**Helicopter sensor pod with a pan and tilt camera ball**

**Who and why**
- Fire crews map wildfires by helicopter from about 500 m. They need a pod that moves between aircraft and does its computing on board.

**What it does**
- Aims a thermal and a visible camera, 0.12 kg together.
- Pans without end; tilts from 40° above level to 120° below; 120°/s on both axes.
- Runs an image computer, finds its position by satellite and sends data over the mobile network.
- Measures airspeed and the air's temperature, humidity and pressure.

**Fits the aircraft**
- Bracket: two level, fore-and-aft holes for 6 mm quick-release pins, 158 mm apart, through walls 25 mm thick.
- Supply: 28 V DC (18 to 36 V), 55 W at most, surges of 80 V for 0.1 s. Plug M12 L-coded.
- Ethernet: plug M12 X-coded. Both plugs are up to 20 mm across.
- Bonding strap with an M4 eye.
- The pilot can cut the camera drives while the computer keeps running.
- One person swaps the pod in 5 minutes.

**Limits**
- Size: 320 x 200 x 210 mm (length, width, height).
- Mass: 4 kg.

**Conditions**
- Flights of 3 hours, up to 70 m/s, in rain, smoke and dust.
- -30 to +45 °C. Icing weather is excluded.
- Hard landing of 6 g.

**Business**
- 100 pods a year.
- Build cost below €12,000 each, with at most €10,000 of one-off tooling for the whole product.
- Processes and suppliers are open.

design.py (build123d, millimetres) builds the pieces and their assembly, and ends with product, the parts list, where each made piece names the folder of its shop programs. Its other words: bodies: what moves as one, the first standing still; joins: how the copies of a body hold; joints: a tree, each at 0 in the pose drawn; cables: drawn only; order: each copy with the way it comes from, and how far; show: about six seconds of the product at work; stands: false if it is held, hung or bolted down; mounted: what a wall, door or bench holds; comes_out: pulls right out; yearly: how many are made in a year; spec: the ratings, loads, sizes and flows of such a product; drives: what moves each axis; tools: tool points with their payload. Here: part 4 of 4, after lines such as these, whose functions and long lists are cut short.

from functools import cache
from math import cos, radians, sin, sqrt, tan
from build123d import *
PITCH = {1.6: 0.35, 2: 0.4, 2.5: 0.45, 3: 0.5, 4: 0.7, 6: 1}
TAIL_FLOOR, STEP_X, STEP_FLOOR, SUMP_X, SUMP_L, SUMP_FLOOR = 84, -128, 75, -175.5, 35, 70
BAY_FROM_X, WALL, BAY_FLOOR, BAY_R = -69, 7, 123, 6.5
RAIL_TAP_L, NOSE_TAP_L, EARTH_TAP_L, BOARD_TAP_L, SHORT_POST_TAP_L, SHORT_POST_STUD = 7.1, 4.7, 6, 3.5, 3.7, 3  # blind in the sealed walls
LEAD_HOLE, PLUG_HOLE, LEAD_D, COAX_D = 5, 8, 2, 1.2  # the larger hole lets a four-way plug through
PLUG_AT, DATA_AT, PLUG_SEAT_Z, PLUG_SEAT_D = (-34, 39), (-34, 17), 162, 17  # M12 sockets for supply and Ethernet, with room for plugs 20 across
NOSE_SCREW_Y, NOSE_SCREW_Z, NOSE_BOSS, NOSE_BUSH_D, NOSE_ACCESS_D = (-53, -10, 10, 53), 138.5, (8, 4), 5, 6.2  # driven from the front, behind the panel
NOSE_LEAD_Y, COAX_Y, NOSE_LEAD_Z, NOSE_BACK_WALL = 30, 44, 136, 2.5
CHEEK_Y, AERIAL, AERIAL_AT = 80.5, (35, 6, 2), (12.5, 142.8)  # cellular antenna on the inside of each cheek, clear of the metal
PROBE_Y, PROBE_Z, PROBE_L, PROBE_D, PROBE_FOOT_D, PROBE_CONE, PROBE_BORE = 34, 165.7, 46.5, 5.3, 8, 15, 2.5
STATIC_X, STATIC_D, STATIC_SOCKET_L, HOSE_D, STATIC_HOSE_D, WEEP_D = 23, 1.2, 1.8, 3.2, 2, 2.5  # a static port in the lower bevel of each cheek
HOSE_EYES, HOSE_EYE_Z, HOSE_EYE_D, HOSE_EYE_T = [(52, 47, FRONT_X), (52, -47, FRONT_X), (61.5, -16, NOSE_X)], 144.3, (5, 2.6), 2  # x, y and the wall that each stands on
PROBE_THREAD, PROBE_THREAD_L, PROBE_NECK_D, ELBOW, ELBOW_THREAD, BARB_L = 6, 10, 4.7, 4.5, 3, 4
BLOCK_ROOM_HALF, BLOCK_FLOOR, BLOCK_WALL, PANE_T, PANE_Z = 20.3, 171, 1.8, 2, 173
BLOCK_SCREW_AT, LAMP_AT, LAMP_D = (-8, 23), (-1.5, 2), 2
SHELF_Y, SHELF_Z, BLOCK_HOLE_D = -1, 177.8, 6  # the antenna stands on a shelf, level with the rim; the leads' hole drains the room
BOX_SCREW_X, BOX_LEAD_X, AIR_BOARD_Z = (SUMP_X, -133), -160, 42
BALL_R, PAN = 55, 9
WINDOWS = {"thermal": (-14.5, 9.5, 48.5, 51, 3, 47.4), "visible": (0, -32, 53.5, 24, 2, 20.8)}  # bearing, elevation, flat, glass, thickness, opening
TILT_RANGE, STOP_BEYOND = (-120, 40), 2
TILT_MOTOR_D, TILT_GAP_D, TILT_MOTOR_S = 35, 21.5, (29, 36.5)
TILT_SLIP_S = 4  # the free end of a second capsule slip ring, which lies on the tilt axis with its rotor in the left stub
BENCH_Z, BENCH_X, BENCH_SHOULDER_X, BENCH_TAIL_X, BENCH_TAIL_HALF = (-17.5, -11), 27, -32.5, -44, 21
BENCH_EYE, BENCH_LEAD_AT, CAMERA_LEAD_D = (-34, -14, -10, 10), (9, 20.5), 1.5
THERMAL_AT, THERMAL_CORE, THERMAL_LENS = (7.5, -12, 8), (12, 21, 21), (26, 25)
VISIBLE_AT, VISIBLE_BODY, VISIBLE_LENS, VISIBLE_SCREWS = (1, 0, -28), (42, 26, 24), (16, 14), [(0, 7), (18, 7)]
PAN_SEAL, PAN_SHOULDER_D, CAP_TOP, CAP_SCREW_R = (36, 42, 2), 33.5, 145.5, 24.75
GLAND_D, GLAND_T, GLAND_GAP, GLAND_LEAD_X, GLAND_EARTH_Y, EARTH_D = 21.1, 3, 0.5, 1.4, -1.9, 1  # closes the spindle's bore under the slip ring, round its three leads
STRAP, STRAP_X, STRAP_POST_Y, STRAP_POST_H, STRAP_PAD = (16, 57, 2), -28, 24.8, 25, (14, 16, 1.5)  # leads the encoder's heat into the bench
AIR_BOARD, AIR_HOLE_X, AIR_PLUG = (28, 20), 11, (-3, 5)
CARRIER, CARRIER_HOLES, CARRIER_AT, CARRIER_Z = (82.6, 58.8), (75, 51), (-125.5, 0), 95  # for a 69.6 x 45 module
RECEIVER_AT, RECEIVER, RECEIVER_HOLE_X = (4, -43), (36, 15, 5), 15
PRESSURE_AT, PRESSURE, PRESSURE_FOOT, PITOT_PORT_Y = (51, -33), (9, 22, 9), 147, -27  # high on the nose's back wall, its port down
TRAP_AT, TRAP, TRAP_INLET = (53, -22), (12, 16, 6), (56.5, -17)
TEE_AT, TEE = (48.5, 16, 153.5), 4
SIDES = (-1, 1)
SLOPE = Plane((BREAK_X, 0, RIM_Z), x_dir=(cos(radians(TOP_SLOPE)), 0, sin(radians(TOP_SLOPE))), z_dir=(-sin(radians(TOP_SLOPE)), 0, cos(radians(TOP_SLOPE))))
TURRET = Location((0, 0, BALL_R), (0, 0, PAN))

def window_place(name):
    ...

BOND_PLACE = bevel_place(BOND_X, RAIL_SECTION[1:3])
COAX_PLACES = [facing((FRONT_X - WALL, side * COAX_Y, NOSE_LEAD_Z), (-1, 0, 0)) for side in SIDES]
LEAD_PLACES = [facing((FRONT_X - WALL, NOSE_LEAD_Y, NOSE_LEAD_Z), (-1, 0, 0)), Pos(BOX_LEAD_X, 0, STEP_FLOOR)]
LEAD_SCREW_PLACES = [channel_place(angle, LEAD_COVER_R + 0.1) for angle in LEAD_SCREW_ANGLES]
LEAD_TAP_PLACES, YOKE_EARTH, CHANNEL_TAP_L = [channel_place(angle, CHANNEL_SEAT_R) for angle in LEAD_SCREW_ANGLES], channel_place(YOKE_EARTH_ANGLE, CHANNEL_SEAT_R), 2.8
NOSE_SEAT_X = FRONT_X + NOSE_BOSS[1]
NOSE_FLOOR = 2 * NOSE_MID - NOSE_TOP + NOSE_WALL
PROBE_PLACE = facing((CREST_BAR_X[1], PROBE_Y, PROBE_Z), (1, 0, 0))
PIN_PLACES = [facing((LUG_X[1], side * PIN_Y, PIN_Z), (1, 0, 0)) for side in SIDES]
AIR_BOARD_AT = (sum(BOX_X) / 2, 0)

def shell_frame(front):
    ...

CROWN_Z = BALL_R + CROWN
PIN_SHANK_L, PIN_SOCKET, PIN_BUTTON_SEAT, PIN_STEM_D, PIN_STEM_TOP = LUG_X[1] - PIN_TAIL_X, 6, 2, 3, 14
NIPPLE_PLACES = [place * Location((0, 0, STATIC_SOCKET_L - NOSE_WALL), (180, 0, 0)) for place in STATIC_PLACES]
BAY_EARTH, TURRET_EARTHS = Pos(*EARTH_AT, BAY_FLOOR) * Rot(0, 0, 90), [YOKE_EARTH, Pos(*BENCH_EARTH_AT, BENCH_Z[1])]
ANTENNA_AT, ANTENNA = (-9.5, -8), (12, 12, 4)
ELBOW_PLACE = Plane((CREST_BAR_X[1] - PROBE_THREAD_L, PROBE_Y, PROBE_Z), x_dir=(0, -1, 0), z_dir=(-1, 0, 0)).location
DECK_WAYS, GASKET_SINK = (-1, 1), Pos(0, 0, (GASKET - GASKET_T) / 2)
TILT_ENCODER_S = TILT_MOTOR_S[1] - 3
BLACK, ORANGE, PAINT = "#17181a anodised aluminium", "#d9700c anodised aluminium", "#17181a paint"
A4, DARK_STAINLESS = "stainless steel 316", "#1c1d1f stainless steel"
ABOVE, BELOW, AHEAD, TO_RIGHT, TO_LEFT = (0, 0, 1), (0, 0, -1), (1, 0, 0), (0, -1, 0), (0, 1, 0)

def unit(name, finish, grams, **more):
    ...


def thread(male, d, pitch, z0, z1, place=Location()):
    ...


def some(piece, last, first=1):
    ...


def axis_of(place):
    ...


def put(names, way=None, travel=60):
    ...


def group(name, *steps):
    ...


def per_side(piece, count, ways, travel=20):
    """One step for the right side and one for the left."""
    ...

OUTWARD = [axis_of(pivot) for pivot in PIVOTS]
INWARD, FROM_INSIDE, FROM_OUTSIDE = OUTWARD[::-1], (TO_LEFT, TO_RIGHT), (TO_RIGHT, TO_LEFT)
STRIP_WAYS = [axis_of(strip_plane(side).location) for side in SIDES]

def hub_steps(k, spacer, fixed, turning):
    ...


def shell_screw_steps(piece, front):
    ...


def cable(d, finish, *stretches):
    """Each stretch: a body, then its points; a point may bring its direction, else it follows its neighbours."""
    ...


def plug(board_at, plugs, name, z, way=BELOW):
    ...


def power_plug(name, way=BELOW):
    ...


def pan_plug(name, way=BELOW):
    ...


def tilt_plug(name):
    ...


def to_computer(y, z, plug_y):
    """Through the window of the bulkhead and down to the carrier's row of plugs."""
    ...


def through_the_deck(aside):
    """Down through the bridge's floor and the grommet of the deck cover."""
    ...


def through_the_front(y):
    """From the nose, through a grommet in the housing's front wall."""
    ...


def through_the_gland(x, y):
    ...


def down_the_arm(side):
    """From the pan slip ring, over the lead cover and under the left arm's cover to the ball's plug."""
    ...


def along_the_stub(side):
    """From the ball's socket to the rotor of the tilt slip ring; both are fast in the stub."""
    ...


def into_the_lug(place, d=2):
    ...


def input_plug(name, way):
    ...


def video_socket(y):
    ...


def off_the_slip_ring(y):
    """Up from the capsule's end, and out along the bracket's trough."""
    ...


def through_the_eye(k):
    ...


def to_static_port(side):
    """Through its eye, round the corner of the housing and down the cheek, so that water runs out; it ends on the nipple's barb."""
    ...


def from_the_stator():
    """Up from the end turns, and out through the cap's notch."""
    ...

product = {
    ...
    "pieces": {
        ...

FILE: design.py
        "Water trap": unit("pitot water trap 12 x 16 x 6 with 0.4 weep hole", "white plastic", 0.7),
        "Static tee": unit("barbed tee for 2 x 1 tube", "white plastic", 0.1),
        "Static nipple": unit("barbed nipple for 2 x 1 tube, with 2.1 spigot", "stainless steel", 0.1),
        "Hose elbow": unit("swivel barb elbow M3 for 3.2 x 2 tube", "stainless steel", 0.8, threads=[thread(True, ELBOW_THREAD, PITCH[ELBOW_THREAD], 0, -ELBOW_THREAD)]),
        "Desiccant": unit("self-adhesive desiccant pad 15 x 18 x 3", "white plastic", 0.8),
        "Status lamp": unit("sealed LED with resistor and 1.6 light pipe, 3.3 V", "grey plastic", 0.2),
        "Aircraft connector": unit("circular connector M12 L-coded with O-ring, 4 poles and earth, 63 V 12 A", "blackened steel", 9, threads=[thread(True, 12, 1, 0, -8)]),
        "Data connector": unit("circular connector M12 X-coded with O-ring, 8 poles, Ethernet", "blackened steel", 9, threads=[thread(True, 12, 1, 0, -8)]),
        "Earth lug": unit("ring terminal M3", "brass", 0.4),
        "Turret lug": unit("tinned ring terminal M2", "tin", 0.2),
        "Vent": unit("membrane vent M12 x 1 with O-ring", "black plastic", 2, threads=[thread(True, 12, 1, 0, -6)]),
        "Panel nut": unit("panel nut M12 x 1", "stainless steel", 1.5, threads=[thread(False, 12, 1, 0, -2.5)]),
        "Wall grommet": unit("slit sealing grommet, 2 mm lead in an 8 mm hole", "black rubber", 0.5, material="silicone"),
        "Coax grommet": unit("slit sealing grommet, 1.2 mm lead in a 5 mm hole", "black rubber", 0.2, material="silicone"),
        "Deck grommet": unit("slit sealing grommet, two 1.2 mm leads in a 5 mm hole", "black rubber", 0.1, material="silicone"),
        "Bridge grommet": unit("open grommet, 4.2 bore in a 6 mm hole", "black rubber", 0.1, material="silicone"),
        "Bench grommet": unit("slit grommet, 1.5 mm lead in an 8 mm hole", "black rubber", 0.5, material="silicone"),
        # pins and fasteners; every screw, standoff and ring nut goes in with a sealing thread lock, which is not drawn
        "Pin shank": unit("ball-lock pin 6 x 38 with button handle", "stainless steel", 8),
        "Pin head": unit("ball-lock pin 6 x 38 with button handle", BLACK, 4),
        "Pin button": unit("ball-lock pin 6 x 38 with button handle", "#1668b8 anodised aluminium", 0.6),
        "Long standoff": unit("hexagon standoff M2.5 x 20", "brass", 2.7, threads=[thread(True, 2.5, PITCH[2.5], 0, -3.5), thread(False, 2.5, PITCH[2.5], 20, 14)]),
        "Short standoff": unit("hexagon standoff M2.5 x 11", "brass", 1.5, threads=[thread(True, 2.5, PITCH[2.5], 0, -SHORT_POST_STUD), thread(False, 2.5, PITCH[2.5], 11, 5)]),
        "Strap standoff": unit("aluminium hexagon standoff M3 x 25", "aluminium", 1.8, threads=[thread(True, 3, PITCH[3], 0, -6), thread(False, 3, PITCH[3], STRAP_POST_H, STRAP_POST_H - 6)]),
        "Input spacer": unit("spacer 2.7 x 5 x 8", "aluminium", 0.3),

        "Board spacer": unit("spacer 2.2 x 4 x 3.5", "aluminium", 0.1),
        "Video spacer": unit("spacer 2.2 x 4 x 15", "aluminium", 0.35),
        "Bracket spacer": unit("spacer 2.2 x 4 x 6", "aluminium", 0.1),
        "Nose bush": unit("compression limiter 3.3 x 5 x 4", "brass", 0.4),
        "Lid screw": unit("countersunk screw DIN 965 M1.6 x 5, stainless A4", DARK_STAINLESS, 0.1, material=A4, threads=[thread(True, 1.6, PITCH[1.6], -0.7, -5)]),
        "Lead cover screw": unit("countersunk screw DIN 965 M1.6 x 6, stainless A4", "stainless steel", 0.1, material=A4, threads=[thread(True, 1.6, PITCH[1.6], -0.7, -6)]),
        "Foot screw": {"bought": "ISO4762 M3x12", "material": A4, "finish": DARK_STAINLESS},
        "Floor screw": {"bought": "TAPPING 2.2x6.5", "material": A4, "finish": DARK_STAINLESS},
        **{name: {"bought": standard, "finish": "brass" if "insert" in name else "stainless steel"} for standard, names in {
            "ISO7380 M2.5x12": ["Rear cover screw"], "ISO7380 M2.5x6": ["Front cover screw"], "ISO7380 M3x6": ["Stop pin"], "ISO7380 M3x8": ["Nose screw"],
            "ISO7380 M4x6": ["Bonding screw"], "ISO7089 M4": ["Bonding washer"],
            "ISO4762 M1.6x5": ["Arm screw"], "ISO4762 M1.6x8": ["Front shell screw", "Rear shell screw"],
            "ISO4762 M2x3": ["Yoke earth screw"], "ISO4762 M2x5": ["Air board screw", "Bench earth screw"], "ISO4762 M2x8": ["Board screw", "Receiver screw", "Visible camera screw", "Panel screw"],
            "ISO4762 M2x10": ["Cap screw"], "ISO4762 M2x16": ["Thermal camera screw"], "ISO4762 M2x25": ["Video screw"],
            "ISO4762 M2.5x6": ["Yoke screw"], "ISO4762 M2.5x10": ["Deck screw"], "ISO4762 M2.5x16": ["Bench screw", "Carrier screw"],
            "ISO4762 M3x6": ["Earth screw", "Strap screw"], "ISO4762 M3x8": ["Mount screw", "Clip screw"], "ISO4762 M3x10": ["Box screw"], "ISO4762 M4x14": ["Rail screw"],
            "ISO10642 M2x6": ["Stub screw"], "ISO10642 M2x10": ["Ring screw"], "ISO10642 M2x18": ["Bracket screw"], "ISO10642 M2.5x6": ["Spreader screw"],
            "ISO10642 M3x6": ["Rail end screw"], "ISO10642 M3x8": ["Rail cover screw"],
            "INSERT M2x3": ["Board insert", "Panel insert"], "INSERT M2.5x4": ["Cover insert"], "INSERT M3x5": ["Box insert"], "INSERT M6x10": ["Probe insert"],
            "ISO2338 2x4": ["Stub key"], "ISO2338 2x8": ["Bench dowel"], "ISO2338 4x8": ["Rail dowel"]}.items() for name in names},
    },
    "bodies": {
        "body": ["Main housing-1"],
        "yoke": ["Yoke-1", "Pan spindle-1", "Pan rotor-1", "Pan nut-1", "Pan encoder ring-1", "Slip ring rotor-1", "Slip ring bush-1", "Stop pin-1", "Tilt rotor-1", "Tilt encoder ring-1",
                 "Ball vent-1", "Ball socket-1", "Ball plug-1", "Slip ring rotor-2", "Spindle gland-1", "Lead cover-1", "Turret lug-1", "Yoke earth screw-1", *some("Lead cover screw", 2),
                 *[name for piece in ("Pan bearing inner", "Tilt bearing inner", "Stub shaft", "Pivot sleeve", "Stub key", "Tilt nut", "Arm cover") for name in some(piece, 2)],
                 *some("Yoke screw", 4), *some("Stub screw", 8), *some("Arm screw", 10)],
        "ball": ["Front shell-1", "Rear shell-1", "Thermal window-1", "Visible window-1", "Optical bench-1", "Thermal camera-1", "Visible camera-1", "Trim weight-1", "Drive board-2", "Desiccant-1",
                 "Bearing shim-1", "Wave washer-1", "Tilt stator-1", "Tilt encoder head-1", "Window bed-1", "Small window bed-1", "Video encoder-1",
                 "Slip ring case-2", "Slip ring clip-1", "Clip screw-1", "Turret lug-2", "Bench earth screw-1", "Bench grommet-1", "Heat strap-1", "Strap pad-1", *some("Strap standoff", 2), *some("Strap screw", 2), *some("Camera cord", 3),
                 *[name for piece in ("Tilt hub", "Tilt bearing outer", "Side ring", "Tilt seal", "Ring seal", "Seam cord", "Thermal camera screw", "Visible camera screw") for name in some(piece, 2)],
                 *some("Ring screw", 8), *some("Front shell screw", 8), *some("Rear shell screw", 4), *some("Bench dowel", 4), *some("Bench screw", 4),
                 *some("Bench washer", 4), *some("Board spacer", 12, 9), *some("Video spacer", 4), *some("Video screw", 4)],
        "right pin": ["Pin shank-1", "Pin head-1", "Pin button-1"],
        "left pin": ["Pin shank-2", "Pin head-2", "Pin button-2"],
    },
    "joins": [
        *[[name, "Nose frame-1", "press"] for name in some("Cover insert", 7) + some("Nose bush", 4)],
        *[[name, "Lower box-1", "press"] for name in some("Box insert", 2)],
        *[[name, "Front panel-1", "press"] for name in some("Panel insert", 4)],
        *[[name, "Box floor-1", "press"] for name in some("Board insert", 2)],
        *[[name, "Main housing-1", "press"] for name in some("Wall grommet", 2) + some("Coax grommet", 2) + some("Rail dowel", 4)],
        *[[name, "Optical bench-1", "press"] for name in (*some("Bench dowel", 4), "Bench grommet-1")],
        *[[f"{a}-{k}", f"{b}-{k}", "press"] for k in (1, 2) for a, b in (("Tilt seal", "Tilt hub"), ("Tilt bearing inner", "Stub shaft"), ("Stub key", "Stub shaft"))],
        *[[f"{name}-{k}", f"Pin shank-{k}", "press"] for k in (1, 2) for name in ("Pin head", "Pin button")],
        *[[name, "Pan spindle-1", "press"] for name in (*some("Pan bearing inner", 2), "Slip ring bush-1", "Spindle gland-1")],
        ["Probe insert-1", "Front cover-1", "press"], ["Deck grommet-1", "Deck cover-1", "press"], ["Bridge grommet-1", "Bridge-1", "press"],
        ["Pan seal-1", "Pan mount-1", "press"], ["Slip ring rotor-1", "Slip ring bush-1", "press"],
        ["Pan bearing outer-2", "Pan cap-1", "glue"], ["Slip ring case-1", "Slip ring bracket-1", "glue"], ["Ball vent-1", "Stub shaft-1", "glue"], ["Ball socket-1", "Stub shaft-2", "glue"],
        ["Tilt bearing outer-1", "Tilt hub-1", "glue"], ["Pan rotor-1", "Pan spindle-1", "glue"], ["Tilt rotor-1", "Stub shaft-1", "glue"], ["Tilt encoder ring-1", "Stub shaft-2", "glue"],
        ["Pan stator-1", "Pan mount-1", "glue"], ["Tilt stator-1", "Tilt hub-1", "glue"], ["Tilt encoder head-1", "Tilt hub-2", "glue"], ["Pan encoder head-1", "Pan cap-1", "glue"],
        ["Thermal window-1", "Window bed-1", "glue"], ["Window bed-1", "Front shell-1", "glue"], ["Visible window-1", "Small window bed-1", "glue"], ["Small window bed-1", "Front shell-1", "glue"],
        ["Slip ring rotor-2", "Stub shaft-2", "glue"], ["Slip ring case-2", "Slip ring clip-1", "clamp"],
        *[[name, "Optical bench-1", "glue"] for name in some("Camera cord", 3)],
        ["Floor membrane-1", "Box floor-1", "glue"], *[[name, "Lower box-1", "glue"] for name in some("Port membrane", 2)],
        *[[name, "Nose frame-1", "glue"] for name in ("Pressure sensor-1", "Water trap-1", "Static tee-1", *some("Static nipple", 2), *some("Cellular antenna", 2))],
        ["Bridge pane-1", "Bridge-1", "glue"], ["Satellite antenna-1", "Bridge-1", "glue"], ["Status lamp-1", "Bridge-1", "glue"],
        ["Desiccant-2", "Main housing-1", "glue"], ["Gap pad-1", "Heat spreader-1", "glue"], ["Power pad-1", "Main housing-1", "glue"], ["Strap pad-1", "Video encoder-1", "glue"],
        *[[name, "Rear shell-1", "glue"] for name in ("Desiccant-1", "Trim weight-1", *some("Seam cord", 2))],
    ],
    "joints": [
        {"name": "pan", "type": "hinge", "on": "body", "moves": "yoke", "at": [0, 0, CROWN_Z], "axis": [0, 0, 1]},
        {"name": "tilt", "type": "hinge", "on": "yoke", "moves": "ball", "at": [0, 0, BALL_R], "axis": OUTWARD[0], "range": TILT_RANGE},
        *[{"name": name, "type": "slide", "on": "body", "moves": name, "at": tuple(place.position), "axis": AHEAD, "range": [0, PIN_SHANK_L], "comes_out": True}
          for name, place in zip(("right pin", "left pin"), PIN_PLACES)],
    ],
    "drives": [
        {"joint": "pan", "by": ["Pan stator-1", "Pan rotor-1"], "rated": 0.12, "peak": 0.21, "speed": 120, "brake": False},
        {"joint": "tilt", "by": ["Tilt rotor-1", "Tilt stator-1"], "rated": 0.06, "peak": 0.11, "speed": 120, "brake": False},
    ],
    "tools": [{"on": "Optical bench-1", "at": tuple((TURRET * Pos(THERMAL_AT[0], 0, 0)).position), "payload_kg": 0.12}],
    # Rails: 28 V (18 to 36), 2 A (3.1 A at 18 V), by a screened lead from the aircraft connector to the input board, which fuses it at 5 A, filters it,
    #   holds surges of 80 V down to 43 V and bridges breaks of 45 ms; from there, with the pilot's stop line, to the power board;
    #   12 V, 2.2 A, fused at 3 A, power board to the computer; 12 V, 2 A peak, fused at 2 A, power board to the gimbal, cut by the stop line;
    #   12 V, 0.5 A, from a fused output of the carrier to the video encoder, which feeds each camera by its own lead;
    #   3.3 V on each drive board for its controller, inertial sensor and encoder; 5 V and 3.3 V from the carrier for the small sensors.
    # Pan motor (0.9 A) and pan encoder: drive board 1, each by its own lead. Tilt motor (0.9 A) and tilt encoder: drive board 2, likewise.
    # Gimbal bus (12 V, ground, CAN): power board, drive board 1, pan slip ring, left arm, plug and socket, tilt slip ring, drive board 2. There are no brakes and no fan.
    # Video (Ethernet, 12 V, ground): carrier, the same slip rings, plug and socket, video encoder. Video and commands pass the data connector.
    # The 12 circuits of the pan slip ring: 4 gimbal bus, 4 Ethernet, 2 video supply, 1 earth of the yoke, 1 earth of the ball. All but the yoke's earth go on through the tilt slip ring.
    # Receiver, antennas, lamp, pressure sensor, air board: a lead each to the carrier. The two from the deck plug in under the bridge's lid, which goes on last.
    # Earth: the aircraft connector's earth pole and the bonding strap reach the housing, and the probe has a wire. From the housing's lug, one circuit ends on the yoke's lug;
    #   the other runs with the gimbal bus, as a core of the red lead, and ends on the bench's lug.
    #   Faces and threads where metal pieces meet are masked from the anodising. Those of bridge and rails are passivated, and put together wet with sealant;
    #   the lower box's two joints and the yoke's lug get sealant too. It is not drawn
    "cables": [
        cable(3, "red rubber", ["body", ((*PLUG_AT, PLUG_SEAT_Z - 8), BELOW), ((-43.5, 39, 144.5), (-1, 0, -0.15)), ((BAY_FROM_X + 2, 31, 132), (-1, -0.15, -0.2)), ((-92, 29, 130), (-1, -0.1, -0.2)), input_plug("aircraft", BELOW)]),
        cable(3, "red rubber", ["body", input_plug("filtered", ABOVE), (-107.5, -21, 124), (-99, -5, 133), ((-84.5, 3, 132.8), AHEAD), ((BAY_FROM_X, 3.5, 133), (1, 0, 0.2)), ((-57, 4.5, 136.5), AHEAD), power_plug("supply")]),
        cable(1.5, "green rubber", ["body", ((PLUG_AT[0] + 3, PLUG_AT[1] + 2, PLUG_SEAT_Z - 8), BELOW), (-25, 46, 135), into_the_lug(BAY_EARTH * Pos(0.7, 0), 3)]),
        cable(EARTH_D, "green rubber", ["body", *off_the_slip_ring(2.2), (-29.5, 8, 150), (-29, 22, 143), (-25, 40, 131), into_the_lug(BAY_EARTH * Pos(-0.7, 0), 3)]),
        cable(EARTH_D, "green rubber", ["yoke", *through_the_gland(0, GLAND_EARTH_Y), ((0, -7.5, 58.8), (0, -1, -0.12)), into_the_lug(YOKE_EARTH)]),
        cable(EARTH_D, "green rubber", ["ball", ((-2, TILT_SLIP_S, -3), TO_RIGHT), into_the_lug(TURRET_EARTHS[1])]),
        cable(3, "blue rubber", ["body", ((*DATA_AT, PLUG_SEAT_Z - 8), BELOW), ((-43.5, 19, 144.5), (-1, 0.2, -0.1)), *to_computer(21, 132.5, 18.5)]),
        cable(2.2, "red rubber", ["body", power_plug("computer", ABOVE), ((-42, -18, 142.5), (-1, 0, 0)), *to_computer(-18, 133, -19)]),
        cable(1.5, "yellow rubber", ["body", power_plug("can", ABOVE), ((-43, -26, 141), (-1, 0.3, 0)), *to_computer(-22, 133, -15)]),
        cable(2.2, "red rubber", ["body", power_plug("gimbal", ABOVE), ((-38, 4.4, 139), (-0.45, 0.9, 0)), pan_plug("bus in")]),
        cable(LEAD_D, "red rubber", ["body", *off_the_slip_ring(0.5), (-38, 8, 151.5), (-49, 28, 150.5), (-53.5, 43, 145), pan_plug("bus out")]),
        cable(LEAD_D, "blue rubber", ["body", *off_the_slip_ring(-1.7), (-40, -4, 148), *to_computer(-8, 133, -10)]),
        cable(LEAD_D, "black rubber", ["body", *from_the_stator(), ((-46, 11, 143), (-1, 0.2, -0.1)), pan_plug("motor")]),
        cable(1.2, "grey rubber", ["body", ((-15.5, 15.5, CAP_TOP + 0.65), (-1, 1, 0)), ((-21, 21, CAP_TOP + 0.8), (-1, 1, 0)), (-32, 34, 141), (-39.5, 45, 138), pan_plug("encoder")]),
        *[cable(LEAD_D, finish, stretch(side)) for stretch in (down_the_arm, along_the_stub) for side, finish in zip(SIDES, ("red rubber", "blue rubber"))],
        cable(LEAD_D, "red rubber", ["ball", ((-3, TILT_SLIP_S, 0), TO_RIGHT), (-7, -4.5, 1.5), (-14.5, -12, 2), tilt_plug("bus in")]),
        cable(LEAD_D, "blue rubber", ["ball", ((-0.7, TILT_SLIP_S, 1), TO_RIGHT), ((-0.7, -2, 6.7), (0, -0.15, 1)), ((-7, -3, video_socket(-3)[0][2]), (-1, 0, 0)), video_socket(-3)]),
        cable(CAMERA_LEAD_D, "grey rubber", ["ball", ((THERMAL_AT[0] - THERMAL_CORE[0] / 2, *video_socket(THERMAL_AT[1])[0][1:]), (-1, 0, 0)), video_socket(THERMAL_AT[1])]),
        cable(CAMERA_LEAD_D, "grey rubber", ["ball", ((BENCH_LEAD_AT[0], VISIBLE_BODY[1] / 2, -25.5), TO_LEFT), *[((*BENCH_LEAD_AT, z), ABOVE) for z in (BENCH_Z[0] - 0.5, BENCH_Z[1] + 1.5)], (9.5, 19.5, 3), (3, 16, 11.7), video_socket(13)]),
        cable(1.5, "black rubber", ["ball", ((-14, -TILT_MOTOR_S[0], 3), TO_LEFT), (-22, -21, 4), tilt_plug("motor")]),
        cable(1.2, "grey rubber", ["ball", ((-16.2, TILT_ENCODER_S, 2), TO_RIGHT), ((-16.2, 25, 2), TO_RIGHT), tilt_plug("encoder")]),
        cable(COAX_D, "black rubber", ["body", ((-12, ANTENNA_AT[1] + ANTENNA[1] / 2, SHELF_Z + 1.5), TO_LEFT), ((-12.3, 5.5, 179.3), TO_LEFT), *through_the_deck(DECK_WAYS[0]), ((-17.5, 9.5, 155.2), (-1, -0.5, 0)), ((-21, 0, 155.5), TO_RIGHT), (-26, -14, 151), (-22, -38, 140),
                                    ((RECEIVER_AT[0] - 8, RECEIVER_AT[1], BAY_FLOOR + RECEIVER[2]), BELOW)]),
        cable(COAX_D, "grey rubber", ["body", ((LAMP_AT[0], LAMP_AT[1] + 2, BLOCK_FLOOR + 4), TO_LEFT), ((-7, 12, 177.5), (-1, 0.4, 0)), *through_the_deck(DECK_WAYS[1]), ((-18, 12, 154), (-1, -0.4, -0.15)), (-45, 1, 147), *to_computer(-3, 134, -5)]),
        cable(1.5, "grey rubber", ["body", ((RECEIVER_AT[0], RECEIVER_AT[1], BAY_FLOOR + RECEIVER[2]), ABOVE), (-15, -44, 146), (-43, -22, 147), (-57, -14, 141), *to_computer(-13, 133, 0)]),
        cable(LEAD_D, "grey rubber", ["body", ((PRESSURE_AT[0] + 2, PRESSURE_AT[1] + PRESSURE[1] / 2, PRESSURE_FOOT + 2), TO_LEFT), (53.5, 6, 147.5), ((54.5, 22, 139.5), (0, 1, -0.6)), *through_the_front(NOSE_LEAD_Y),
                                      (18, 36, 138), (-10, 38, 138), (-42, 28, 138), *to_computer(17, 133, 15)]),
        *[cable(COAX_D, "black rubber", ["body", ((25, side * (CHEEK_Y - AERIAL[2]), AERIAL_AT[1]), (0.7, -side, 0)), (36, side * 72.5, 141), ((46, side * 64.2, 140.6), (1, -side, -0.15)), (50.8, side * 58.5, 136.8), ((52.5, side * 51, 134), (0, -side, 0)),
                                         *through_the_front(side * COAX_Y), (0, side * 46, 143), (-30, side * 33, 149), (-50, side * 28, 147), *to_computer(side * 26, 133.5, 7.5 + 2.5 * side)]) for side in SIDES],
        cable(LEAD_D, "grey rubber", ["body", plug(AIR_BOARD_AT, {"air": AIR_PLUG}, "air", AIR_BOARD_Z, ABOVE), ((BOX_LEAD_X, 0, 64), ABOVE), ((BOX_LEAD_X, 0, STEP_FLOOR + 2), ABOVE), ((BOX_LEAD_X - 4, 0, CARRIER_Z), ABOVE)]),
        # the probe's earth wire, to a screw of the nose
        cable(1, "green rubber", ["body", (tuple((ELBOW_PLACE * Pos(0, 0, ELBOW / 2) * Pos(0, -ELBOW / 2)).position), BELOW), ((26, 29, 158.5), (0.3, -1, 0)), (33, 16, 158.3), ((47, 10, 158.3), AHEAD), ((51.5, 10, 153), BELOW),
                                  ((NOSE_SEAT_X + 0.5, NOSE_SCREW_Y[2], NOSE_SCREW_Z + 2.7), BELOW)]),
        # pitot hose: down from the probe into the water trap, and up from there to the sensor
        cable(HOSE_D, "white rubber", ["body", (tuple((ELBOW_PLACE * Pos(ELBOW / 2 + BARB_L, 0, ELBOW / 2)).position), TO_RIGHT), ((26, 14, 163.5), (0.3, -1, -0.15)), (35, 1, 162), ((48, -9.5, 160), (0.75, -0.6, -0.25)),
                                       ((*TRAP_INLET, 147), BELOW), ((*TRAP_INLET, NOSE_FLOOR + TRAP[2] + BARB_L - 1), BELOW)]),
        cable(HOSE_D, "white rubber", ["body", *[((PRESSURE_AT[0], PITOT_PORT_Y, z), ABOVE) for z in (NOSE_FLOOR + TRAP[2] + BARB_L - 1, PRESSURE_FOOT - BARB_L + 1)]]),
        # static hoses: from the sensor to the tee, and from there to both cheeks
        cable(STATIC_HOSE_D, "white rubber", ["body", *[((TEE_AT[0], y, TEE_AT[2]), TO_LEFT) for y in (PRESSURE_AT[1] + PRESSURE[1] / 2 + BARB_L - 1, TEE_AT[1] - TEE / 2 - BARB_L + 1)]]),
        cable(STATIC_HOSE_D, "white rubber", ["body", ((TEE_AT[0], TEE_AT[1] + TEE / 2 + BARB_L - 1, TEE_AT[2]), TO_LEFT), *to_static_port(1)]),
        cable(STATIC_HOSE_D, "white rubber", ["body", ((*TEE_AT[:2], TEE_AT[2] - TEE / 2 - BARB_L + 1), BELOW), ((53.3, 11.8, 142.4), (0.75, -0.66, 0)), (60, -2, 143.5), through_the_eye(2), (57.5, -31, HOSE_EYE_Z), *to_static_port(-1)]),
    ],
    "order": [
        put("Main housing-1"),
        *[put(f"Wall grommet-{k + 1}", axis_of(place), 15) for k, place in enumerate(LEAD_PLACES)], put(some("Coax grommet", 2), axis_of(COAX_PLACES[0]), 15),
        *per_side("Rail dowel", 2, FROM_OUTSIDE), put("Right rail-1", TO_RIGHT, 30), put("Left rail-1", TO_LEFT, 30), *per_side("Rail screw", 2, FROM_OUTSIDE, 35),
        *per_side("Rail cover", 1, STRIP_WAYS, 15), *per_side("Rail cover screw", 2, STRIP_WAYS), put(some("Rail end screw", 2), AHEAD, 15),
        put("Bonding washer-1", axis_of(BOND_PLACE), 15), put("Bonding screw-1", axis_of(BOND_PLACE), 15),
        group("nose", put("Nose frame-1"), put(some("Cover insert", 7), ABOVE, 30), put(some("Nose bush", 4), AHEAD, 30), put("Water trap-1", ABOVE, 50), put(["Pressure sensor-1", "Static tee-1"], ABOVE, 40),
              *[{"put": [f"Static nipple-{k + 1}"], "path": [[8.7 * v for v in axis_of(place)], [30 * v for v in FROM_INSIDE[k]]]} for k, place in enumerate(NIPPLE_PLACES)],
              *per_side("Cellular antenna", 1, FROM_INSIDE, 40)),
        put("@nose", AHEAD, 80), put(some("Nose screw", 4), AHEAD, 35),
        group("panel", put("Front panel-1"), put(some("Panel insert", 4), BELOW, 25)),
        put("@panel", AHEAD, 40), put(some("Panel screw", 4), BELOW, 25),
        group("box", put("Lower box-1"), put(some("Box insert", 2), ABOVE, 40), *[{"put": [f"Port membrane-{k + 1}"], "path": [[2 * v for v in way], [0, 0, 25]]} for k, way in enumerate(FROM_INSIDE)]),
        put("@box", BELOW, 30), put(some("Sealing washer", 2), ABOVE, 80), put(some("Box screw", 2), ABOVE, 80),
        group("box floor", put("Box floor-1"), put([*some("Board insert", 2), "Floor membrane-1"], ABOVE, 15), put("Air board-1", ABOVE, 15), put(some("Air board screw", 2), ABOVE, 15)),
        put("@box floor", BELOW, 25), put(some("Floor screw", 4), BELOW, 15),
        put(["Heat spreader-1", "Desiccant-2"], ABOVE, 70), put(some("Spreader screw", 4), ABOVE, 70), put("Gap pad-1", ABOVE, 70), put(some("Long standoff", 2) + some("Short standoff", 2), ABOVE, 80),
        put(["Computer carrier-1", "Computer module-1"], ABOVE, 70), put(some("Input spacer", 4), ABOVE, 70), put("Input board-1", ABOVE, 70), put(some("Carrier screw", 4), ABOVE, 70),
        group("slip ring", put("Slip ring bracket-1"), put(["Slip ring case-1", "Slip ring rotor-1"], BELOW, 20)),
        group("pan unit", put("Pan mount-1"), put("Mount seal-1", BELOW, 10), put("Pan stator-1", ABOVE, 20), put("Pan spring-1", BELOW, 20), put(["Pan bearing outer-1", "Pan bearing inner-1"], BELOW, 20),
              put("Pan spindle-1", BELOW, 40), put("Pan rotor-1", ABOVE, 30), put("Pan cap-1", ABOVE, 20), put(some("Cap screw", 2), ABOVE, 20),
              put(["Pan bearing outer-2", "Pan bearing inner-2"], ABOVE, 20), put("Pan encoder head-1", ABOVE, 15), put("Pan encoder ring-1", ABOVE, 15), put("Pan nut-1", ABOVE, 15),
              put("Pan seal-1", BELOW, 15), put("Slip ring bush-1", ABOVE, 35), put(some("Bracket spacer", 2), ABOVE, 15), put("@slip ring", ABOVE, 40), put(some("Bracket screw", 2), ABOVE, 25),
              put("Spindle gland-1", BELOW, 15)),
        put("@pan unit", ABOVE), put(some("Mount screw", 4), ABOVE), put("Earth lug-1", ABOVE), put("Earth screw-1", ABOVE),
        put([*some("Board spacer", 8), "Power pad-1"], ABOVE), put(["Drive board-1", "Power board-1", "Satellite receiver-1"], ABOVE), put(some("Board screw", 8) + some("Receiver screw", 2), ABOVE),
        put("Yoke-1", BELOW, 40), put(some("Yoke screw", 4), BELOW, 90), *[put(name, axis_of(TURRET * YOKE_EARTH), 30) for name in ("Turret lug-1", "Yoke earth screw-1")],
        put("Lead cover-1", axis_of(TURRET * LEAD_SCREW_PLACES[1]), 30), *[put(f"Lead cover screw-{k + 1}", axis_of(TURRET * place), 30) for k, place in enumerate(LEAD_SCREW_PLACES)],
        group("right hub", *hub_steps(0, "Bearing shim-1", "Tilt stator-1", "Tilt rotor-1"), put("Ball vent-1", OUTWARD[0], 20)),
        group("left hub", *hub_steps(1, "Wave washer-1", "Tilt encoder head-1", "Tilt encoder ring-1"), put("Ball socket-1", INWARD[1], 25), put(["Slip ring case-2", "Slip ring rotor-2"], INWARD[1], 15)),
        group("front shell", put("Front shell-1"), *[put(piece, axis_of(TURRET * window_place(name)), 15)
                                                     for name, bed in zip(WINDOWS, ("Window bed-1", "Small window bed-1")) for piece in (bed, f"{name.title()} window-1")]),
        group("rear shell", put("Rear shell-1"), put(["Desiccant-1", "Trim weight-1"], axis_of(TURRET * shell_frame(True)), 55), put(some("Seam cord", 2), axis_of(TURRET * shell_frame(True)), 10)),
        group("ball", put("Optical bench-1"), *per_side("Bench dowel", 2, OUTWARD), put(["Camera cord-1", "Turret lug-2", "Bench grommet-1"], ABOVE, 20), put("Bench earth screw-1", ABOVE, 20), put(some("Camera cord", 3, 2), BELOW, 15),
              put("Thermal camera-1", ABOVE, 20), put(some("Thermal camera screw", 2), BELOW, 25),
              put("Visible camera-1", BELOW, 20), put(some("Visible camera screw", 2), ABOVE, 45),
              put(some("Board spacer", 12, 9), ABOVE, 40), put("Drive board-2", ABOVE, 40), put("Slip ring clip-1", ABOVE, 20),
              put(some("Video spacer", 4), ABOVE, 40), put("Video encoder-1", ABOVE, 40), put(some("Video screw", 4), ABOVE, 40),
              put(["Strap pad-1", *some("Strap standoff", 2)], ABOVE, 40), put("Heat strap-1", ABOVE, 20), put(some("Strap screw", 2), ABOVE, 20),
              put("@right hub", OUTWARD[0], 20), put("@left hub", OUTWARD[1], 35), *per_side("Bench washer", 2, OUTWARD), *per_side("Bench screw", 2, OUTWARD, 25), put("Clip screw-1", ABOVE, 45),
              put("@front shell", axis_of(TURRET * shell_frame(True))), *shell_screw_steps("Front shell screw", True),
              put("@rear shell", axis_of(TURRET * shell_frame(False))), *shell_screw_steps("Rear shell screw", False),
              *per_side("Side ring", 1, OUTWARD), *per_side("Ring screw", 4, OUTWARD)),
        put("@ball", BELOW, 100), *per_side("Pivot sleeve", 1, OUTWARD), *per_side("Stub screw", 4, OUTWARD), put("Stop pin-1", OUTWARD[0], 20), put("Ball plug-1", OUTWARD[1], 25),
        *per_side("Arm cover", 1, OUTWARD), *per_side("Arm screw", 5, OUTWARD),
        put("Deck gasket-1", ABOVE, 40),
        group("deck", put("Deck cover-1"), put(["Vent-1", "Aircraft connector-1", "Data connector-1", "Deck grommet-1"], ABOVE, 20), put(some("Panel nut", 3), BELOW, 25)),
        put("@deck", ABOVE, 40), put(some("Deck screw", 12), ABOVE, 40),
        put("Rear gasket-1", ABOVE, 50), put("Rear cover-1", ABOVE, 50), put(some("Rear cover screw", 12), axis_of(SLOPE.location), 30),
        group("front cover", put("Front cover-1"), put("Probe insert-1", AHEAD, 40), put("Probe-1", AHEAD, 45),
              {"put": ["Hose elbow-1"], "path": [[-ELBOW_THREAD - 0.1, 0, 0], [0, 0, -20]]}),
        put("@front cover", ABOVE, 30), put(some("Front cover screw", 7), ABOVE, 30),
        group("bridge", put("Bridge-1"), put(["Satellite antenna-1", "Status lamp-1", "Bridge pane-1", "Bridge grommet-1"], ABOVE, 20)),
        put("@bridge", ABOVE, 40), put(some("Foot screw", 4), ABOVE, 40), put("Bridge lid-1", ABOVE, 15), put(some("Lid screw", 2), ABOVE, 15),
        *[put([f"Pin shank-{k}", f"Pin head-{k}", f"Pin button-{k}"], AHEAD, 50) for k in (1, 2)],
    ],
    "show": [
        {"move": {"tilt": -45}, "seconds": 0.8},
        {"move": {"pan": -70}, "seconds": 1},
        {"move": {"pan": 70, "tilt": -90}, "seconds": 1.4},
        {"move": {"pan": 200, "tilt": -20}, "seconds": 1.3},
        {"move": {"pan": 360, "tilt": 20}, "seconds": 1.5},
    ],
    "stands": False,
    "mounted": ["Bridge-1"],  # the aircraft's bracket holds the two pins, and they hold the bridge
    "spec": {"grams": 3000, "volts": 28, "watts": 55, "size": [281, 180, 183.5],
             # ram air at 70 m/s, from the probe's mouth to its hose
             "flows": [{"of": "air", "bar": 0.03, "in": tuple((PROBE_PLACE * Pos(0, 0, PROBE_L - 1)).position), "out": tuple((ELBOW_PLACE * Pos(ELBOW / 2 + BARB_L - 1, 0, ELBOW / 2)).position), "bore": 1}],
             # drag on the ball at 70 m/s, and a hard landing of 6 g
             "loads": [{"on": "Front shell-1", "newtons": 14, "way": [-1, 0, 0]}, {"on": "Main housing-1", "newtons": 200, "way": BELOW}]},
}
